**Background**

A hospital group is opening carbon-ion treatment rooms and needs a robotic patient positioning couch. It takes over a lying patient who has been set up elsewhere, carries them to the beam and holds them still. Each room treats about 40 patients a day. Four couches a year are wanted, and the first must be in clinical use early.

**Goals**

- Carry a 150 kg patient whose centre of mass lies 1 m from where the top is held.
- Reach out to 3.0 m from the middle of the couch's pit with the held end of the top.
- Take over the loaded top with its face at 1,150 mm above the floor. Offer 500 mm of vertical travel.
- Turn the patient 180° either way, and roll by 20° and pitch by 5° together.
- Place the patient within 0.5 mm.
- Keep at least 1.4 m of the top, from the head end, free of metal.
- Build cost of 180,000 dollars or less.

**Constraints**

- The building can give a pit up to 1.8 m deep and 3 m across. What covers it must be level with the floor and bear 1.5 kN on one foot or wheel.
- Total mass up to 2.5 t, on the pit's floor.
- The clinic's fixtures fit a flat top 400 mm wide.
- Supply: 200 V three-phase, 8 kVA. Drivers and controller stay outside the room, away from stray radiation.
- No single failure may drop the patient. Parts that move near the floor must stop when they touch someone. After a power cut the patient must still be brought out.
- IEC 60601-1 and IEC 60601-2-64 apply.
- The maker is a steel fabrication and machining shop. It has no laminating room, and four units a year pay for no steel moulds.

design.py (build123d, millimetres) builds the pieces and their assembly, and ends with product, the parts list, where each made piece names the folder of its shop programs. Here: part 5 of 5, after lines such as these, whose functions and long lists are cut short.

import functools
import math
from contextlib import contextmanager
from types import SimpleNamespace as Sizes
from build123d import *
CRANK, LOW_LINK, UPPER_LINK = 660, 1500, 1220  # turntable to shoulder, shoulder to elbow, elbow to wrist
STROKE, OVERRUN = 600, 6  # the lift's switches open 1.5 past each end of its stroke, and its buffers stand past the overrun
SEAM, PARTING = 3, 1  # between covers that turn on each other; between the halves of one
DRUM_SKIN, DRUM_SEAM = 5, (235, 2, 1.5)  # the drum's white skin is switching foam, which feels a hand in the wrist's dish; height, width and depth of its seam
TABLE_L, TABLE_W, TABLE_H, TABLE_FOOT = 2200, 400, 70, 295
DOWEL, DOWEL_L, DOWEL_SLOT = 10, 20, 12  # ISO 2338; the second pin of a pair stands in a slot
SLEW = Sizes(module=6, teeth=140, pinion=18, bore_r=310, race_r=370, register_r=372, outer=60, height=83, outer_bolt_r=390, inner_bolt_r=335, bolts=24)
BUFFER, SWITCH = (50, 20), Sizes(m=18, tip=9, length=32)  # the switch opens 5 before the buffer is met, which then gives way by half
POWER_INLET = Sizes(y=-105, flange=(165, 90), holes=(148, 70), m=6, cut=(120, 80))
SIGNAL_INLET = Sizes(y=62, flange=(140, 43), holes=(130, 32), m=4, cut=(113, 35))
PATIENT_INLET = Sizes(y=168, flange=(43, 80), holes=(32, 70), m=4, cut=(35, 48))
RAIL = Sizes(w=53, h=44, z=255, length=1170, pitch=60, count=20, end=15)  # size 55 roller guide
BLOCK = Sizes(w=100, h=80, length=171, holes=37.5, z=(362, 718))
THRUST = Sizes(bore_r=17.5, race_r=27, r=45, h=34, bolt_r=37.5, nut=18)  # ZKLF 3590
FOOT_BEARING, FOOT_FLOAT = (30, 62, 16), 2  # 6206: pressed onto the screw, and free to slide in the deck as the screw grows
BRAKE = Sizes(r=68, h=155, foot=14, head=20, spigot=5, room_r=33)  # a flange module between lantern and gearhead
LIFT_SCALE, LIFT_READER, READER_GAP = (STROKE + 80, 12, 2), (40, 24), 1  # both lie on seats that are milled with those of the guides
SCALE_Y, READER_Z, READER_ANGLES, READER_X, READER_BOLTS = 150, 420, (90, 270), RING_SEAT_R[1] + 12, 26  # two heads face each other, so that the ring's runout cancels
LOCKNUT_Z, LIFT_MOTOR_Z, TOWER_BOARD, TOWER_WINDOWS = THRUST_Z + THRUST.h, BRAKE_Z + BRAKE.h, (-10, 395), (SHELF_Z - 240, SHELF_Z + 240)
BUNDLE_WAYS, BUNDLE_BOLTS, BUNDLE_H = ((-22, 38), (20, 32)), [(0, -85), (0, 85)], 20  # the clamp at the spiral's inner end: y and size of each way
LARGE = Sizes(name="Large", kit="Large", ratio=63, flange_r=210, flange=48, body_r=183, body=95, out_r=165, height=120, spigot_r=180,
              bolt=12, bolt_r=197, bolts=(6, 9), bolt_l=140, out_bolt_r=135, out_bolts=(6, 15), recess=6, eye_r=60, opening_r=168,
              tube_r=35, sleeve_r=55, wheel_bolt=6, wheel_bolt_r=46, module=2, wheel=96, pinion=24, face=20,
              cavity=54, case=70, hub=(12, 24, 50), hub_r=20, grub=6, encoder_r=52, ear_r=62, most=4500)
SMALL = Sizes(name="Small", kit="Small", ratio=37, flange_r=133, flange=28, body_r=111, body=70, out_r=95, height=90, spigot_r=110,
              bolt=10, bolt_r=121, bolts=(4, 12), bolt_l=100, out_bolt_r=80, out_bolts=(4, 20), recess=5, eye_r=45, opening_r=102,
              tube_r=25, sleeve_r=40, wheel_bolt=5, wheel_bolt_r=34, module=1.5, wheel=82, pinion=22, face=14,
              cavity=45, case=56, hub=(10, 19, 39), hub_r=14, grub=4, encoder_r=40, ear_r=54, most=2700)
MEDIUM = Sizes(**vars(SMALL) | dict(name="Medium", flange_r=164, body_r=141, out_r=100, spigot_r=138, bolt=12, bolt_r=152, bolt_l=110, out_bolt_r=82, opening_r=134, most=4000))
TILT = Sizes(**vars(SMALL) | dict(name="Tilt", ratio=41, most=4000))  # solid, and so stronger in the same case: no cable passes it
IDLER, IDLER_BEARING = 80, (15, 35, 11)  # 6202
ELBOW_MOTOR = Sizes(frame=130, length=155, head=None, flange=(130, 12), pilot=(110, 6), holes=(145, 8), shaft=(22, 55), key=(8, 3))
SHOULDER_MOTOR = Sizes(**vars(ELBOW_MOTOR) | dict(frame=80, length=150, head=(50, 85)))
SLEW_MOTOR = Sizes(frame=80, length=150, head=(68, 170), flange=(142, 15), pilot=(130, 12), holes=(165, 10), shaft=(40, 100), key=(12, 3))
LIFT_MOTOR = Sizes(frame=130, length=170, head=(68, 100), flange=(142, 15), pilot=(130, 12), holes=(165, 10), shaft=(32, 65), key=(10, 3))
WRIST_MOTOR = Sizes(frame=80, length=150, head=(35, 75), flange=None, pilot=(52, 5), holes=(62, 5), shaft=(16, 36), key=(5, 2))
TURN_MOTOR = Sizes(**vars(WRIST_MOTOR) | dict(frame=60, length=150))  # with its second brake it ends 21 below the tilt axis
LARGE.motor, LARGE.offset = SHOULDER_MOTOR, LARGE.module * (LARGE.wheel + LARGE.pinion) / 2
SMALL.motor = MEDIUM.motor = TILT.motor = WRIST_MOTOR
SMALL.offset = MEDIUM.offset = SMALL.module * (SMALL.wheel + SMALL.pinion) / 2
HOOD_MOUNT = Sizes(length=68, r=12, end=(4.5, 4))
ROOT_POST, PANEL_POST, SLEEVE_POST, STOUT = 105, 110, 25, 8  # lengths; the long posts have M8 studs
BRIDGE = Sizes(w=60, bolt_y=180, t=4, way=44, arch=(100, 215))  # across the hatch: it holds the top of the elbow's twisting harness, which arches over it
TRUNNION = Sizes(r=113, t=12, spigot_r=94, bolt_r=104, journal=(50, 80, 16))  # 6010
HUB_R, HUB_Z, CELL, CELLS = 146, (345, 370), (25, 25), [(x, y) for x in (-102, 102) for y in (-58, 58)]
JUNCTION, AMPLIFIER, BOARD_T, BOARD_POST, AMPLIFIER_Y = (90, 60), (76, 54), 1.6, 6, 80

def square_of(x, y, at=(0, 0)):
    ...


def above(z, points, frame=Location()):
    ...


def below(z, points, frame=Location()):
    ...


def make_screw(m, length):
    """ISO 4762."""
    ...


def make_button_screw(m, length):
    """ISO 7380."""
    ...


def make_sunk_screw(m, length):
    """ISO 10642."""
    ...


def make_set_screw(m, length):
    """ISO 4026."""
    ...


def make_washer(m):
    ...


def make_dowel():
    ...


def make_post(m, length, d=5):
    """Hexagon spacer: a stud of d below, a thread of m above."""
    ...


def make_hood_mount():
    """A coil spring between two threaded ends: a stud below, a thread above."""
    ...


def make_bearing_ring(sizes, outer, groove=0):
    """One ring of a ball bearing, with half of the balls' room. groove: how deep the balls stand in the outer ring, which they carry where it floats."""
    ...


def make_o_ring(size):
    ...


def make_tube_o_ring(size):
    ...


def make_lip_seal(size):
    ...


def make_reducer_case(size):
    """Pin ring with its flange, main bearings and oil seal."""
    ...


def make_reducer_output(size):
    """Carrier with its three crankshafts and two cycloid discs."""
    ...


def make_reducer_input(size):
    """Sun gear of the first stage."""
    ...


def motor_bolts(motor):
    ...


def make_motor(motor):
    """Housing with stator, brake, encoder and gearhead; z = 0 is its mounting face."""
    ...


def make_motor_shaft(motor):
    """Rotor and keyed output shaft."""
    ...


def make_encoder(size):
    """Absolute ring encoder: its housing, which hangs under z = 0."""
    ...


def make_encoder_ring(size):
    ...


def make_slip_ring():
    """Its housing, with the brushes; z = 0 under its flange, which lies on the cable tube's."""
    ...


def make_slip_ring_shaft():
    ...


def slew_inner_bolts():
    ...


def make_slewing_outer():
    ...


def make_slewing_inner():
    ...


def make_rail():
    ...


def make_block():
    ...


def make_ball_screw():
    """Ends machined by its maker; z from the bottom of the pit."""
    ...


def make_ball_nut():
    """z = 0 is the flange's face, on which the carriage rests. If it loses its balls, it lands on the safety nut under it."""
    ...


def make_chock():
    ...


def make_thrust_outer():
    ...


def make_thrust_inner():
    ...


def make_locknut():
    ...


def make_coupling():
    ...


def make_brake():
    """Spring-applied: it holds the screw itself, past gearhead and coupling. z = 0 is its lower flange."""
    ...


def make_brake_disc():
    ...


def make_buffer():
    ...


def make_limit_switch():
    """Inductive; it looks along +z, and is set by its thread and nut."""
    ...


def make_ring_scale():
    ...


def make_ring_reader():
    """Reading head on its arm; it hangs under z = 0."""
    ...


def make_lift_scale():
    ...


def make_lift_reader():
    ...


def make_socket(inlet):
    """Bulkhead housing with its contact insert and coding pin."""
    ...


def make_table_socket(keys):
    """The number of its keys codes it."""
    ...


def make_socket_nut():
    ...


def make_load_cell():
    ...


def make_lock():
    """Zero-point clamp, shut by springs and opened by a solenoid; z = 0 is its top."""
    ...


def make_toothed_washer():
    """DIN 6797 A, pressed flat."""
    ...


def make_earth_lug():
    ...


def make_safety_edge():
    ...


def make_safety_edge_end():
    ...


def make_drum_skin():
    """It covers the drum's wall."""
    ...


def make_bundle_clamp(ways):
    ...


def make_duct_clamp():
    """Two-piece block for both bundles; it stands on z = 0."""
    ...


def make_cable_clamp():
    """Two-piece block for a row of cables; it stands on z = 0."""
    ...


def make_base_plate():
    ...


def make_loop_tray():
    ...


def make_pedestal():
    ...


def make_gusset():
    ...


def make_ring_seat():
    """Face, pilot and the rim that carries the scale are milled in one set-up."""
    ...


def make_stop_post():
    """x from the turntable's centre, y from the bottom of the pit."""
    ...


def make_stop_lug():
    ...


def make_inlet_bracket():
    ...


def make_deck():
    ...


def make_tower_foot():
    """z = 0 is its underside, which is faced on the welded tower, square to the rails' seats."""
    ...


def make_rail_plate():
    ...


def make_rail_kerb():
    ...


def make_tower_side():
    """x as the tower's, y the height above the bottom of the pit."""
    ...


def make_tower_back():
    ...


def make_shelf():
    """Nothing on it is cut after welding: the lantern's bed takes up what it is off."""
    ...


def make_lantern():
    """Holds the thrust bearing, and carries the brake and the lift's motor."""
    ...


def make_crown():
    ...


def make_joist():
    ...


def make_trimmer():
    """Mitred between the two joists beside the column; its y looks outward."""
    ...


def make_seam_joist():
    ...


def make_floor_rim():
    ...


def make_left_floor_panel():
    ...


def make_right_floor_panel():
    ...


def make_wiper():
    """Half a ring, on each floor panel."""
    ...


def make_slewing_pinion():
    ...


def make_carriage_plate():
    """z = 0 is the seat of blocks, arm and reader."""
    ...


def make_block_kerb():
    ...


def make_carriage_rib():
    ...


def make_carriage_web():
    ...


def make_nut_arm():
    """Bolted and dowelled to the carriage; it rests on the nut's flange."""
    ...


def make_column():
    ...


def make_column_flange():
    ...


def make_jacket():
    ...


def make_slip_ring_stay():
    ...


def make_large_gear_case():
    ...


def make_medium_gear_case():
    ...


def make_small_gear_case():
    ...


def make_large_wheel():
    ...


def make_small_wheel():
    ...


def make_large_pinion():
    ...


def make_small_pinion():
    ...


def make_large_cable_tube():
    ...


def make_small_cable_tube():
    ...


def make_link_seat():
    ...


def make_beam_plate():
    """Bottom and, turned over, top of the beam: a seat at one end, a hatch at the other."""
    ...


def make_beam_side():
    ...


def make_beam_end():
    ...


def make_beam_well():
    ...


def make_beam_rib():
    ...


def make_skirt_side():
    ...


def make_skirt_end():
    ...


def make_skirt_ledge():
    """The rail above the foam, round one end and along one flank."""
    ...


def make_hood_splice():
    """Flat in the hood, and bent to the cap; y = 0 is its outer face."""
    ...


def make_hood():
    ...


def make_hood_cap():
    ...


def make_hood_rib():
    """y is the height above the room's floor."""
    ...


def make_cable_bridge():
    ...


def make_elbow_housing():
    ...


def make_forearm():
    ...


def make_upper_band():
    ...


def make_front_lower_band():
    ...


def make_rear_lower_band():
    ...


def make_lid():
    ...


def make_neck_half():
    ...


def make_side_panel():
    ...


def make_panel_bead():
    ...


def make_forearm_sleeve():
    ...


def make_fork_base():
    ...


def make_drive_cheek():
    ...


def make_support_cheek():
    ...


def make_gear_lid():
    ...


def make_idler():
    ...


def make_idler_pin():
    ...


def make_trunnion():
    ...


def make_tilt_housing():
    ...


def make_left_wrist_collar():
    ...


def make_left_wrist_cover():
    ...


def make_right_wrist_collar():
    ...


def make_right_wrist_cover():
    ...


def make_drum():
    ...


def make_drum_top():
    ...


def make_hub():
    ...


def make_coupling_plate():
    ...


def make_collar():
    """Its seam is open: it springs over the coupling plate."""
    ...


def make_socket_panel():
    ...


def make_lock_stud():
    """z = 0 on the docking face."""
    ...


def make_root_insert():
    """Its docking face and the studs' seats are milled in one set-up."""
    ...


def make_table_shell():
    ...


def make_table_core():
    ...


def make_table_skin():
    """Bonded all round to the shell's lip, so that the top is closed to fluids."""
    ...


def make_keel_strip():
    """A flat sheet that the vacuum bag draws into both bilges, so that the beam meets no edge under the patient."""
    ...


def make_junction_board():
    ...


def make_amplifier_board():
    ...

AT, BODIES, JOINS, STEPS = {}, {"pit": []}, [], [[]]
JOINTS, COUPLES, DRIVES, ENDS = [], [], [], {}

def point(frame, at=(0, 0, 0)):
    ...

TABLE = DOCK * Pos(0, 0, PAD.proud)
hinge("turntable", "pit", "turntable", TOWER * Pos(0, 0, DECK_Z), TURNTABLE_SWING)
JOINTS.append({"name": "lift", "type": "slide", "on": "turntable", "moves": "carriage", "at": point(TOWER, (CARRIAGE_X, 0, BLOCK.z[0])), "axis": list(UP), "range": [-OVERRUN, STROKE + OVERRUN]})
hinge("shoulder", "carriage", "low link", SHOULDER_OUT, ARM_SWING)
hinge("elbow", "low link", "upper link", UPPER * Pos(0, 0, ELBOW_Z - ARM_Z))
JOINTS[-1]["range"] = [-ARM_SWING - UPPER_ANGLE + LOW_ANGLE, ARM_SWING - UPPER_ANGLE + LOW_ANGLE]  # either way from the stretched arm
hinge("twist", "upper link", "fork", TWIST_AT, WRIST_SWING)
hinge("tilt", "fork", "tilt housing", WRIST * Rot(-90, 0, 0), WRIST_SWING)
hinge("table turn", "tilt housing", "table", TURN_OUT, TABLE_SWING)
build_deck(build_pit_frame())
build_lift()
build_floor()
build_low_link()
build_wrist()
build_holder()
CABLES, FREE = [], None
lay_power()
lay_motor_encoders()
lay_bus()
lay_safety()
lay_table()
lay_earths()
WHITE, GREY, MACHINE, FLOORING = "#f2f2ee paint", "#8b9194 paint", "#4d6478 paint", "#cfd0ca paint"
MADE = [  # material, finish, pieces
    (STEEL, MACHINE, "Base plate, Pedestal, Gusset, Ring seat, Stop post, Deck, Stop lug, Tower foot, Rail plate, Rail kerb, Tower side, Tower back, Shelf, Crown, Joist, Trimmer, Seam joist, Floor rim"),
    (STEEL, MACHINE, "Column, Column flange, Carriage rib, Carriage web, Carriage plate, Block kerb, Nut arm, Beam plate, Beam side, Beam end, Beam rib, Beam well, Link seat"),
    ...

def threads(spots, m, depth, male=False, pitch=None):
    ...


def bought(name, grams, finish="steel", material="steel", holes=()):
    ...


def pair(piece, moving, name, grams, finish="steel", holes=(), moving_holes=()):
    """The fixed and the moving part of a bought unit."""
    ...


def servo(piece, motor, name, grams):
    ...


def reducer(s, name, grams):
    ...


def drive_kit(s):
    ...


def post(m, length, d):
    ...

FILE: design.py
def fastener(name):
    kind, size = name.rsplit(" ", 1)
    if kind in ("Post", "Stout post"):
        return post(*map(int, size[1:].split("x")), 5 if kind == "Post" else STOUT)
    standard, finish = {"Screw": ("ISO4762", "blackened steel"), "Set screw": ("ISO4026", "blackened steel"), "Floor screw": ("ISO10642", FLOORING),
                        "Grease plug": ("ISO4026", "zinc steel"), "Washer": ("ISO7089", "zinc steel"),
                        "Flush screw": ("ISO10642", WHITE), "Collar screw": ("ISO7380", GREY), "Cover screw": ("ISO7380", WHITE),
                        "Wrist screw": ("ISO7380", "blackened steel")}[kind]
    return {"bought": f"{standard} {size}", "finish": finish}


PIECES = {name: {"folder": name.lower().replace(" ", "_"), "material": material, "finish": finish} for material, finish, names in MADE for name in names.split(", ")}
PIECES |= {
    **servo("Turntable motor", SLEW_MOTOR, "750 W 2.39 N m with planetary gearbox 200:1", (17000, 3000)),
    **servo("Lift motor", LIFT_MOTOR, "1.5 kW 7.16 N m with planetary gearbox 5:1", (15000, 3000)),
    **servo("Shoulder motor", SHOULDER_MOTOR, "750 W 2.39 N m with planetary gearbox 7:1", (6500, 1200)),
    **servo("Elbow motor", ELBOW_MOTOR, "1 kW 4.77 N m", (4800, 1400)),
    **servo("Wrist motor", WRIST_MOTOR, "750 W 2.39 N m with planetary gearbox 10:1 and second brake", (4300, 900)),
    **servo("Table motor", TURN_MOTOR, "400 W 1.27 N m with planetary gearbox 10:1 and second brake, each holding 1.27 N m", (3600, 500)),
    **reducer(LARGE, "hollow cycloidal reducer 63:1, 3100 N m, 4500 N m at most, tilting moment 20 kN m", (33000, 42000, 2500)),
    **reducer(MEDIUM, "hollow cycloidal reducer 37:1, 1600 N m at 15 rpm, 4000 N m at 0.5 rpm, tilting moment 7 kN m", (21000, 15000, 1100)),
    **reducer(TILT, "cycloidal reducer 41:1, 1600 N m at 15 rpm, 4000 N m at 0.5 rpm, tilting moment 4 kN m", (11000, 13700, 2400)),
    **reducer(SMALL, "hollow cycloidal reducer 37:1, 1100 N m at 15 rpm, 2700 N m at 0.5 rpm, tilting moment 3.2 kN m", (11000, 13000, 1100)),
    **drive_kit(LARGE),
    **drive_kit(SMALL),
    **{f"{s.name} O-ring": {"bought": f"ORING {2 * s.spigot_r - 4}x2.5"} for s in (LARGE, MEDIUM, SMALL)},
    **pair("Slewing ring", "race", "four-point slewing ring 620 x 852 x 83, preloaded, with centring bores, 140 outer teeth of module 6", (50000, 64000), moving_holes=threads(above(SLEW.height, slew_inner_bolts()), 16, 32)),
    **pair("Rail", "block", f"linear roller guide size 55, rail {RAIL.length} with two blocks", (16300, 5000), moving_holes=threads(above(BLOCK.h, square_of(BLOCK.holes, BLOCK.holes)), 12, 18)),
    "Ball screw": bought("ball screw 50 x 10 with flange nut and safety nut", 12500, holes=threads([Pos(0, 0, LOCKNUT_Z + THRUST.nut)], 35, THRUST.nut, True, 1.5)),
    "Ball nut": bought("ball screw 50 x 10 with flange nut and safety nut", 2700),
    **pair("Thrust bearing", "race", "paired angular contact thrust bearing ZKLF 3590", (800, 350)),
    "Locknut": bought("precision locknut M35 x 1.5", 160, holes=threads([Pos(0, 0, THRUST.nut)], 35, THRUST.nut, pitch=1.5)),
    "Lantern chock": bought("steel-filled epoxy chocking putty", 100, "dark grey plastic", "epoxy"),
    "Coupling": bought("keyed jaw coupling, bores 28 and 32, 60 N m", 900),
    **pair("Screw brake", "disc", "spring-applied brake module 24 V 40 W, 60 N m, flange 142", (11000, 900), "blackened steel", threads(above(BRAKE.h, motor_bolts(LIFT_MOTOR)), 10, BRAKE.head)),
    **pair("Foot bearing", "race", "ball bearing 6206-2RS, 30 x 62 x 16", (135, 65)),
    **pair("Idler bearing", "race", "BEARING 6202", (30, 15)),
    **pair("Support bearing", "race", "ball bearing 6010-2RS C4, 50 x 80 x 16", (170, 90)),
    "Ring scale": bought("absolute encoder scale tape for a ring of 840", 140),
    "Ring reader": bought("absolute encoder reading head 24 V, on its arm", 300, "aluminium", "aluminium", threads(above(0, [(12, y * READER_BOLTS / 2) for y in (-1, 1)]), 5, 12)),
    "Lift scale": bought(f"absolute linear encoder scale, {LIFT_SCALE[0]} long", 110),
    "Lift reader": bought("absolute linear encoder reading head 24 V", 180, "aluminium", "aluminium", threads(above(0, [(x * READER_BOLTS / 2, 0) for x in (-1, 1)]), 5, 14)),
    "Buffer": bought("urethane buffer 50 x 20 with M10 stud", 75, "#c8902a rubber", "TPU", threads([Location()], 10, 15, male=True)),
    "Limit switch": bought("inductive limit switch M18 x 1, range 16, 24 V, normally closed", 60, "chrome", "brass", threads([Location()], SWITCH.m, SWITCH.length, True, 1)),
    "Inlet socket": bought("modular rectangular connector 48 B: 32 poles 400 V 40 A, 24 poles 16 A, earth to 10 mm2", 900, "aluminium", "aluminium"),
    "Signal socket": bought("rectangular connector 24 B, 108 poles, 50 V 10 A", 330, "aluminium", "aluminium"),
    "Patient socket": bought("rectangular connector 6 B, 10 poles, insulated for 4 kV", 150, "aluminium", "aluminium"),
    "Table socket": bought("push-pull socket M12 x 1, one key, 5 poles", 12, "chrome", "brass", threads([Location()], 12, 12, True, 1)),
    "Button socket": bought("push-pull socket M12 x 1, three keys, 4 poles", 12, "chrome", "brass", threads([Location()], 12, 12, True, 1)),
    "Socket nut": bought("panel nut M12 x 1", 1.4, "chrome", "brass", threads([Pos(0, 0, 3)], 12, 3, pitch=1)),
    "Toothed washer": bought("toothed lock washer DIN 6797 A 5.3", 0.2, "zinc steel"),
    "Earth lug": bought("ring terminal 5-6, DIN 46234", 1.6, "chrome", "copper"),
    "Safety edge": bought(f"switching foam bumper 57 x 121, {LOW_LINK - 2 * PARTING} long, 24 V, normally closed", 1550, "#8b9194 rubber", "foam"),
    "Safety edge end": bought("switching foam bumper 57 x 121, bent to half a circle of 600, 24 V, normally closed", 900, "#8b9194 rubber", "foam"),
    "Drum skin": bought(f"switching foam skin {DRUM_SKIN} thick, made to shape, 24 V, normally closed", 380, "#f2f2ee rubber", "foam"),
    "Hood mount": bought(f"coil spring mount 24 x {HOOD_MOUNT.length}, 1 N/mm, 40 of travel, M5 male, M4 female", 35, "stainless steel",
                         holes=threads([Location()], 5, 7, male=True) + threads([Pos(0, 0, HOOD_MOUNT.length)], 4, 9)),
    **pair("Slip ring", "shaft", "capsule slip ring 40 x 150: 30 screened gold ways of 2 A, nine of them insulated for 4 kV, and an earth way of 25 A", (260, 190), "aluminium"),
    "Table skin": bought("carbon-epoxy sheet 2 mm, fibres mostly lengthwise, white gel coat, cut to size", 2660, WHITE, "carbon fibre"),
    "Keel strip": bought("carbon-epoxy sheet 2 mm, fibres mostly lengthwise, cut to size", 2320, "black plastic", "carbon fibre"),
    "Bundle clamp": bought("cable clamp block with rubber inserts, two ways", 160, "black plastic", "PA6"),
    "Duct clamp": bought("standing cable clamp block with rubber inserts, two ways", 170, "black plastic", "PA6"),
    "Elbow clamp": bought("cable clamp block with rubber insert, one way", 165, "black plastic", "PA6"),
    "Cable clamp": bought("cable clamp block with rubber inserts, twelve ways", 125, "black plastic", "PA6"),
    "Load cell": bought("load cell 10 kN, tension and compression, M10", 330, holes=threads(above(CELL[1], [(0, 0)]) + below(0, [(0, 0)]), 10, 12)),
    "Table lock": bought("zero-point clamp 12 kN, spring-locked, with 24 V release and two position switches", 950),
    "Dowel": {"bought": f"ISO2338 {DOWEL}x{DOWEL_L}"},
    "Board post": post(3, BOARD_POST, 3),
}
PIECES |= {name: fastener(name) for name in AT if name not in PIECES}
PAYLOAD, LOAD_X = 150, -1000  # kg; the patient's centre of mass from the wrist's axis


def copies(piece, shape):
    return [at * shape for at in AT[piece]]


if __name__ == "__main__":
    assembly = Compound(children=[
        *copies("Base plate", make_base_plate()),  # Base plate
        *copies("Pedestal", make_pedestal()),  # Pedestal
        *copies("Gusset", make_gusset()),  # Gusset
        *copies("Ring seat", make_ring_seat()),  # Ring seat
        *copies("Stop post", make_stop_post()),  # Stop post
        *copies("Buffer", make_buffer()),  # Buffer
        *copies("Limit switch", make_limit_switch()),  # Limit switch
        *copies("Ring scale", make_ring_scale()),  # Ring scale
        *copies("Loop tray", make_loop_tray()),  # Loop tray
        *copies("Duct clamp", make_duct_clamp()),  # Duct clamp
        *copies("Inlet bracket", make_inlet_bracket()),  # Inlet bracket
        *copies("Inlet socket", make_socket(POWER_INLET)),  # Inlet socket
        *copies("Signal socket", make_socket(SIGNAL_INLET)),  # Signal socket
        *copies("Patient socket", make_socket(PATIENT_INLET)),  # Patient socket
        *copies("Toothed washer", make_toothed_washer()),  # Toothed washer
        *copies("Earth lug", make_earth_lug()),  # Earth lug
        *copies("Slewing ring", make_slewing_outer()),  # Slewing ring
        *copies("Slewing ring race", make_slewing_inner()),  # Slewing ring race
        *copies("Deck", make_deck()),  # Deck
        *copies("Stop lug", make_stop_lug()),  # Stop lug
        *copies("Tower foot", make_tower_foot()),  # Tower foot
        *copies("Rail plate", make_rail_plate()),  # Rail plate
        *copies("Rail kerb", make_rail_kerb()),  # Rail kerb
        *copies("Tower side", make_tower_side()),  # Tower side
        *copies("Shelf", make_shelf()),  # Shelf
        *copies("Tower back", make_tower_back()),  # Tower back
        *copies("Crown", make_crown()),  # Crown
        *copies("Foot bearing", make_bearing_ring(FOOT_BEARING, True, 7)),  # Foot bearing
        *copies("Foot bearing race", make_bearing_ring(FOOT_BEARING, False, 7)),  # Foot bearing race
        *copies("Bundle clamp", make_bundle_clamp(BUNDLE_WAYS)),  # Bundle clamp
        *copies("Ring reader", make_ring_reader()),  # Ring reader
        *copies("Turntable motor", make_motor(SLEW_MOTOR)),  # Turntable motor
        *copies("Turntable motor shaft", make_motor_shaft(SLEW_MOTOR)),  # Turntable motor shaft
        *copies("Slewing pinion", make_slewing_pinion()),  # Slewing pinion
        *copies("Lift scale", make_lift_scale()),  # Lift scale
        *copies("Board post", make_post(3, BOARD_POST, 3)),  # Board post
        *copies("Junction board", make_junction_board()),  # Junction board
        *copies("Cable clamp", make_cable_clamp()),  # Cable clamp
        *copies("Rail", make_rail()),  # Rail
        *copies("Rail block", make_block()),  # Rail block
        *copies("Column", make_column()),  # Column
        *copies("Column flange", make_column_flange()),  # Column flange
        *copies("Carriage rib", make_carriage_rib()),  # Carriage rib
        *copies("Carriage web", make_carriage_web()),  # Carriage web
        *copies("Carriage plate", make_carriage_plate()),  # Carriage plate
        *copies("Block kerb", make_block_kerb()),  # Block kerb
        *copies("Nut arm", make_nut_arm()),  # Nut arm
        *copies("Lift reader", make_lift_reader()),  # Lift reader
        *copies("Ball screw", make_ball_screw()),  # Ball screw
        *copies("Ball nut", make_ball_nut()),  # Ball nut
        *copies("Lantern chock", make_chock()),  # Lantern chock
        *copies("Lantern", make_lantern()),  # Lantern
        *copies("Thrust bearing", make_thrust_outer()),  # Thrust bearing
        *copies("Thrust bearing race", make_thrust_inner()),  # Thrust bearing race
        *copies("Locknut", make_locknut()),  # Locknut
        *copies("Screw brake", make_brake()),  # Screw brake
        *copies("Screw brake disc", make_brake_disc()),  # Screw brake disc
        *copies("Coupling", make_coupling()),  # Coupling
        *copies("Lift motor", make_motor(LIFT_MOTOR)),  # Lift motor
        *copies("Lift motor shaft", make_motor_shaft(LIFT_MOTOR)),  # Lift motor shaft
        *copies("Column jacket", make_jacket()),  # Column jacket
        *copies("Dowel", make_dowel()),  # Dowel
        *copies("Large gear case", make_large_gear_case()),  # Large gear case
        *copies("Large lip seal", make_lip_seal(LARGE)),  # Large lip seal
        *copies("Shoulder motor", make_motor(SHOULDER_MOTOR)),  # Shoulder motor
        *copies("Shoulder motor shaft", make_motor_shaft(SHOULDER_MOTOR)),  # Shoulder motor shaft
        *copies("Large pinion", make_large_pinion()),  # Large pinion
        *copies("Large reducer case", make_reducer_case(LARGE)),  # Large reducer case
        *copies("Large reducer input", make_reducer_input(LARGE)),  # Large reducer input
        *copies("Large reducer output", make_reducer_output(LARGE)),  # Large reducer output
        *copies("Large O-ring", make_o_ring(LARGE)),  # Large O-ring
        *copies("Large wheel", make_large_wheel()),  # Large wheel
        *copies("Large cable tube", make_large_cable_tube()),  # Large cable tube
        *copies("Large tube O-ring", make_tube_o_ring(LARGE)),  # Large tube O-ring
        *copies("Large encoder", make_encoder(LARGE)),  # Large encoder
        *copies("Large encoder ring", make_encoder_ring(LARGE)),  # Large encoder ring
        *copies("Floor rim", make_floor_rim()),  # Floor rim
        *copies("Joist", make_joist()),  # Joist
        *copies("Trimmer", make_trimmer()),  # Trimmer
        *copies("Seam joist", make_seam_joist()),  # Seam joist
        *copies("Left floor panel", make_left_floor_panel()),  # Left floor panel
        *copies("Right floor panel", make_right_floor_panel()),  # Right floor panel
        *copies("Wiper", make_wiper()),  # Wiper
        *copies("Beam plate", make_beam_plate()),  # Beam plate
        *copies("Link seat", make_link_seat()),  # Link seat
        *copies("Beam well", make_beam_well()),  # Beam well
        *copies("Beam side", make_beam_side()),  # Beam side
        *copies("Beam rib", make_beam_rib()),  # Beam rib
        *copies("Beam end", make_beam_end()),  # Beam end
        *copies("Skirt side", make_skirt_side()),  # Skirt side
        *copies("Skirt end", make_skirt_end()),  # Skirt end
        *copies("Skirt ledge", make_skirt_ledge()),  # Skirt ledge
        *copies("Safety edge", make_safety_edge()),  # Safety edge
        *copies("Safety edge end", make_safety_edge_end()),  # Safety edge end
        *copies("Elbow housing", make_elbow_housing()),  # Elbow housing
        *copies("Forearm", make_forearm()),  # Forearm
        *copies("Cable bridge", make_cable_bridge()),  # Cable bridge
        *copies("Elbow clamp", make_bundle_clamp([(0, BRIDGE.way)])),  # Elbow clamp
        *copies("Elbow motor", make_motor(ELBOW_MOTOR)),  # Elbow motor
        *copies("Elbow motor shaft", make_motor_shaft(ELBOW_MOTOR)),  # Elbow motor shaft
        *copies("Medium gear case", make_medium_gear_case()),  # Medium gear case
        *copies("Medium reducer case", make_reducer_case(MEDIUM)),  # Medium reducer case
        *copies("Medium reducer input", make_reducer_input(MEDIUM)),  # Medium reducer input
        *copies("Medium reducer output", make_reducer_output(MEDIUM)),  # Medium reducer output
        *copies("Medium O-ring", make_o_ring(MEDIUM)),  # Medium O-ring
        *copies("Small gear case", make_small_gear_case()),  # Small gear case
        *copies("Small lip seal", make_lip_seal(SMALL)),  # Small lip seal
        *copies("Wrist motor", make_motor(WRIST_MOTOR)),  # Wrist motor
        *copies("Wrist motor shaft", make_motor_shaft(WRIST_MOTOR)),  # Wrist motor shaft
        *copies("Small pinion", make_small_pinion()),  # Small pinion
        *copies("Small reducer case", make_reducer_case(SMALL)),  # Small reducer case

        *copies("Small reducer input", make_reducer_input(SMALL)),  # Small reducer input
        *copies("Small reducer output", make_reducer_output(SMALL)),  # Small reducer output
        *copies("Small O-ring", make_o_ring(SMALL)),  # Small O-ring
        *copies("Small wheel", make_small_wheel()),  # Small wheel
        *copies("Small cable tube", make_small_cable_tube()),  # Small cable tube
        *copies("Small tube O-ring", make_tube_o_ring(SMALL)),  # Small tube O-ring
        *copies("Small encoder", make_encoder(SMALL)),  # Small encoder
        *copies("Small encoder ring", make_encoder_ring(SMALL)),  # Small encoder ring
        *copies("Forearm sleeve", make_forearm_sleeve()),  # Forearm sleeve
        *copies("Front lower band", make_front_lower_band()),  # Front lower band
        *copies("Neck half", make_neck_half()),  # Neck half
        *copies("Rear lower band", make_rear_lower_band()),  # Rear lower band
        *copies("Upper band", make_upper_band()),  # Upper band
        *copies("Lid", make_lid()),  # Lid
        *copies("Side panel", make_side_panel()),  # Side panel
        *copies("Panel bead", make_panel_bead()),  # Panel bead
        *copies("Hood", make_hood()),  # Hood
        *copies("Hood rib", make_hood_rib()),  # Hood rib
        *copies("Hood splice", make_hood_splice()),  # Hood splice
        *copies("Hood mount", make_hood_mount()),  # Hood mount
        *copies("Hood cap", make_hood_cap()),  # Hood cap
        *copies("Fork base", make_fork_base()),  # Fork base
        *copies("Drive cheek", make_drive_cheek()),  # Drive cheek
        *copies("Idler", make_idler()),  # Idler
        *copies("Idler bearing", make_bearing_ring(IDLER_BEARING, True)),  # Idler bearing
        *copies("Idler bearing race", make_bearing_ring(IDLER_BEARING, False)),  # Idler bearing race
        *copies("Idler pin", make_idler_pin()),  # Idler pin
        *copies("Tilt reducer case", make_reducer_case(TILT)),  # Tilt reducer case
        *copies("Tilt reducer input", make_reducer_input(TILT)),  # Tilt reducer input
        *copies("Tilt reducer output", make_reducer_output(TILT)),  # Tilt reducer output
        *copies("Gear lid", make_gear_lid()),  # Gear lid
        *copies("Tilt housing", make_tilt_housing()),  # Tilt housing
        *copies("Trunnion", make_trunnion()),  # Trunnion
        *copies("Support cheek", make_support_cheek()),  # Support cheek
        *copies("Support bearing", make_bearing_ring(TRUNNION.journal, True)),  # Support bearing
        *copies("Support bearing race", make_bearing_ring(TRUNNION.journal, False)),  # Support bearing race
        *copies("Table motor", make_motor(TURN_MOTOR)),  # Table motor
        *copies("Table motor shaft", make_motor_shaft(TURN_MOTOR)),  # Table motor shaft
        *copies("Slip ring", make_slip_ring()),  # Slip ring
        *copies("Slip ring shaft", make_slip_ring_shaft()),  # Slip ring shaft
        *copies("Slip ring stay", make_slip_ring_stay()),  # Slip ring stay
        *copies("Drum", make_drum()),  # Drum
        *copies("Drum skin", make_drum_skin()),  # Drum skin
        *copies("Drum top", make_drum_top()),  # Drum top
        *copies("Left wrist collar", make_left_wrist_collar()),  # Left wrist collar
        *copies("Left wrist cover", make_left_wrist_cover()),  # Left wrist cover
        *copies("Right wrist collar", make_right_wrist_collar()),  # Right wrist collar
        *copies("Right wrist cover", make_right_wrist_cover()),  # Right wrist cover
        *copies("Hub", make_hub()),  # Hub
        *copies("Load cell", make_load_cell()),  # Load cell
        *copies("Amplifier board", make_amplifier_board()),  # Amplifier board
        *copies("Coupling plate", make_coupling_plate()),  # Coupling plate
        *copies("Table lock", make_lock()),  # Table lock
        *copies("Collar", make_collar()),  # Collar
        *copies("Socket panel", make_socket_panel()),  # Socket panel
        *copies("Table socket", make_table_socket(1)),  # Table socket
        *copies("Button socket", make_table_socket(3)),  # Button socket
        *copies("Socket nut", make_socket_nut()),  # Socket nut
        *copies("Table shell", make_table_shell()),  # Table shell
        *copies("Keel strip", make_keel_strip()),  # Keel strip
        *copies("Root insert", make_root_insert()),  # Root insert
        *copies("Table core", make_table_core()),  # Table core
        *copies("Table skin", make_table_skin()),  # Table skin
        *copies("Lock stud", make_lock_stud()),  # Lock stud
        *copies("Collar screw M4x10", make_button_screw(4, 10)),  # Collar screw M4x10
        *copies("Cover screw M4x10", make_button_screw(4, 10)),  # Cover screw M4x10
        *copies("Cover screw M5x10", make_button_screw(5, 10)),  # Cover screw M5x10
        *copies("Floor screw M5x16", make_sunk_screw(5, 16)),  # Floor screw M5x16
        *copies("Flush screw M3x8", make_sunk_screw(3, 8)),  # Flush screw M3x8
        *copies("Flush screw M4x10", make_sunk_screw(4, 10)),  # Flush screw M4x10
        *copies("Grease plug M8x8", make_set_screw(8, 8)),  # Grease plug M8x8
        *copies("Grease plug M12x12", make_set_screw(12, 12)),  # Grease plug M12x12
        *copies("Post M3x25", make_post(3, 25)),  # Post M3x25
        *copies("Post M4x35", make_post(4, 35)),  # Post M4x35
        *copies("Post M5x10", make_post(5, 10)),  # Post M5x10
        *copies("Screw M3x6", make_screw(3, 6)),  # Screw M3x6
        *copies("Screw M4x10", make_screw(4, 10)),  # Screw M4x10
        *copies("Screw M4x12", make_screw(4, 12)),  # Screw M4x12
        *copies("Screw M4x16", make_screw(4, 16)),  # Screw M4x16
        *copies("Screw M4x30", make_screw(4, 30)),  # Screw M4x30
        *copies("Screw M5x8", make_screw(5, 8)),  # Screw M5x8
        *copies("Screw M5x20", make_screw(5, 20)),  # Screw M5x20
        *copies("Screw M5x25", make_screw(5, 25)),  # Screw M5x25
        *copies("Screw M5x35", make_screw(5, 35)),  # Screw M5x35
        *copies("Screw M6x10", make_screw(6, 10)),  # Screw M6x10
        *copies("Screw M6x16", make_screw(6, 16)),  # Screw M6x16
        *copies("Screw M6x25", make_screw(6, 25)),  # Screw M6x25
        *copies("Screw M6x30", make_screw(6, 30)),  # Screw M6x30
        *copies("Screw M6x35", make_screw(6, 35)),  # Screw M6x35
        *copies("Screw M6x80", make_screw(6, 80)),  # Screw M6x80
        *copies("Screw M8x25", make_screw(8, 25)),  # Screw M8x25
        *copies("Screw M8x40", make_screw(8, 40)),  # Screw M8x40
        *copies("Screw M8x50", make_screw(8, 50)),  # Screw M8x50
        *copies("Screw M10x20", make_screw(10, 20)),  # Screw M10x20
        *copies("Screw M10x25", make_screw(10, 25)),  # Screw M10x25
        *copies("Screw M10x30", make_screw(10, 30)),  # Screw M10x30
        *copies("Screw M10x35", make_screw(10, 35)),  # Screw M10x35
        *copies("Screw M10x40", make_screw(10, 40)),  # Screw M10x40
        *copies("Screw M10x45", make_screw(10, 45)),  # Screw M10x45
        *copies("Screw M10x100", make_screw(10, 100)),  # Screw M10x100
        *copies("Screw M12x35", make_screw(12, 35)),  # Screw M12x35
        *copies("Screw M12x40", make_screw(12, 40)),  # Screw M12x40
        *copies("Screw M12x45", make_screw(12, 45)),  # Screw M12x45
        *copies("Screw M12x50", make_screw(12, 50)),  # Screw M12x50
        *copies("Screw M12x110", make_screw(12, 110)),  # Screw M12x110
        *copies("Screw M12x140", make_screw(12, 140)),  # Screw M12x140
        *copies("Screw M14x45", make_screw(14, 45)),  # Screw M14x45
        *copies("Screw M16x50", make_screw(16, 50)),  # Screw M16x50
        *copies("Screw M16x55", make_screw(16, 55)),  # Screw M16x55
        *copies("Screw M16x80", make_screw(16, 80)),  # Screw M16x80
        *copies("Set screw M4x6", make_set_screw(4, 6)),  # Set screw M4x6
        *copies("Set screw M6x8", make_set_screw(6, 8)),  # Set screw M6x8
        *copies("Set screw M8x12", make_set_screw(8, 12)),  # Set screw M8x12
        *copies("Stout post M4x110", make_post(4, 110, STOUT)),  # Stout post M4x110
        *copies("Stout post M5x105", make_post(5, 105, STOUT)),  # Stout post M5x105
        *copies("Washer M10", make_washer(10)),  # Washer M10
        *copies("Washer M12", make_washer(12)),  # Washer M12
        *copies("Wrist screw M5x12", make_button_screw(5, 12)),  # Wrist screw M5x12
    ])

    product = {
        "name": "Seven-axis robotic patient positioning couch",
        "yearly": 4,
        "pieces": PIECES,
        "bodies": BODIES,
        "joins": JOINS,
        "joints": JOINTS,
        # The turntable has its buffers just past its range. The safety controller limits arm and wrist, from both encoders of each axis.
        "stops": [{"joint": "lift", "at": -OVERRUN, "between": ["Nut arm-1", "Buffer-3"]}, {"joint": "lift", "at": STROKE + OVERRUN, "between": ["Nut arm-1", "Buffer-4"]}],
        "couples": COUPLES,
        "drives": DRIVES,
        # At full stretch the loaded top sinks by about 15; the controller takes that out from the load cells and a laser tracker's map.
        "tools": [{"on": "Table skin-1", "at": point(TABLE, (LOAD_X, 0, TABLE_H)), "payload_kg": PAYLOAD}],
        # Supply: 200 V three-phase, 8 kVA, feeds eight servo drivers in a cabinet outside the room, which is left out with its fuses and safety controller,
        # as are the pendant and the stop buttons in the room. A stop cuts the drivers' torque in two channels, and the 24 V that holds the brakes open.
        # Rescue: a battery in the cabinet runs every axis at creep speed for ten minutes. If a driver has failed, a key at the pendant opens the brakes
        #   of turntable, shoulder and elbow for pushing by hand, and those of the lift, which sinks with its motor on a braking resistor.
        #   The safety controller lets the key open the table turn's brakes only while the top lies level, as a rolled top would swing.
        # Inlet socket (40 A a pole): a 4 mm2 earth that is led to every link, and one cable a motor (three phases and earth from its own driver; a pair for each 24 V 0.9 A brake):
        #   lift: 1.5 kW, 9 A, 27 A peak, 4 x 1.5 mm2; elbow: 1 kW, 6 A, 18 A peak, 4 x 1.5 mm2;
        #   turntable (two), shoulder, twist, tilt: 750 W, 4.5 A, 14 A peak, 4 x 1 mm2; table turn: 400 W, 2.7 A, 8 A peak, 4 x 1 mm2.
        #   The turntable's two drivers keep their pinions pressed against each other, and its brakes close before that torque is taken off.
        # Signal socket, each on a cable of its own:
        #   eight motor encoders, each to its driver (5 V, one screened pair);
        #   to the safety controller: four limit switches, the screw's brake (24 V 1.7 A), the amplifier (24 V 0.1 A) with four load cells (5 V), and the contact loop (24 V 3 mA):
        #   left bumper, shoulder's end, right bumper, elbow's end and drum's skin, out and back in series, so that a touch or a broken lead opens it.
        #   The bumpers trip in 7, pressed directly or by the hood (under 150 N), and the arm stops in 25 more, within the 38 that hood and foam give way:
        #   the low link is held to 250 mm/s, and the lift creeps at 10 mm/s in its lowest 120 and at its top.
        #   The drum closes on the wrist's dish at 16 mm/s: its skin trips in 1.5, and the tilt stops in 1.6 more. After a trip only the way back is free.
        #   The locks' cable has no standing 24 V. Channel A opens the foot's lock, channel B the other two (24 V 0.4 A each); the controller switches
        #   both poles of each, and only while the load cells show that the shuttle has taken the top. Either channel's locks hold the patient alone (6.2 of 12 kN).
        #   On the amplifier the load cells, channel A's lock and channel B's locks have three unlike plugs.
        # From the same socket a trunk with 24 V 4 A and a screened bus takes the output encoders to the safety controller, as its second channel, through
        #   the tower's board: two ring readers; the carriage's board: lift reader and shoulder; the elbow's board: elbow, twist, tilt and table turn.
        #   The three boards are one piece, so some sockets stay empty; the last trunk socket takes a 120 ohm plug. Plugs and cable ties are not drawn
        # Patient socket: breathing sensor and stop button, each on its own cable and its own keyed socket, to a fused medical isolator in the cabinet (5 V 0.1 A).
        # The slip ring takes amplifier, locks, both patient leads and the earth past the table turn, on 23 of its ways and its earth way.
        "cables": CABLES,
        "order": STEPS[0],
        "stands": False,
        "mounted": ["Base plate-1"],  # on twelve M24 anchors, which belong to the building
        "show": [{"move": {"lift": 320}, "seconds": 1.2},
                 {"move": {"turntable": 30, "shoulder": -25, "elbow": 25, "table turn": 15}, "seconds": 1.6},
                 {"move": {"twist": -16, "tilt": 4}, "seconds": 1},
                 {"move": {"twist": 14, "tilt": -14}, "seconds": 1.2},
                 {"move": {"turntable": 0, "lift": 0, "shoulder": 0, "elbow": 0, "twist": 0, "tilt": 0, "table turn": 0}, "seconds": 1.6}],
        "spec": {"grams": 2200000, "volts": 200, "watts": 8000},
    }
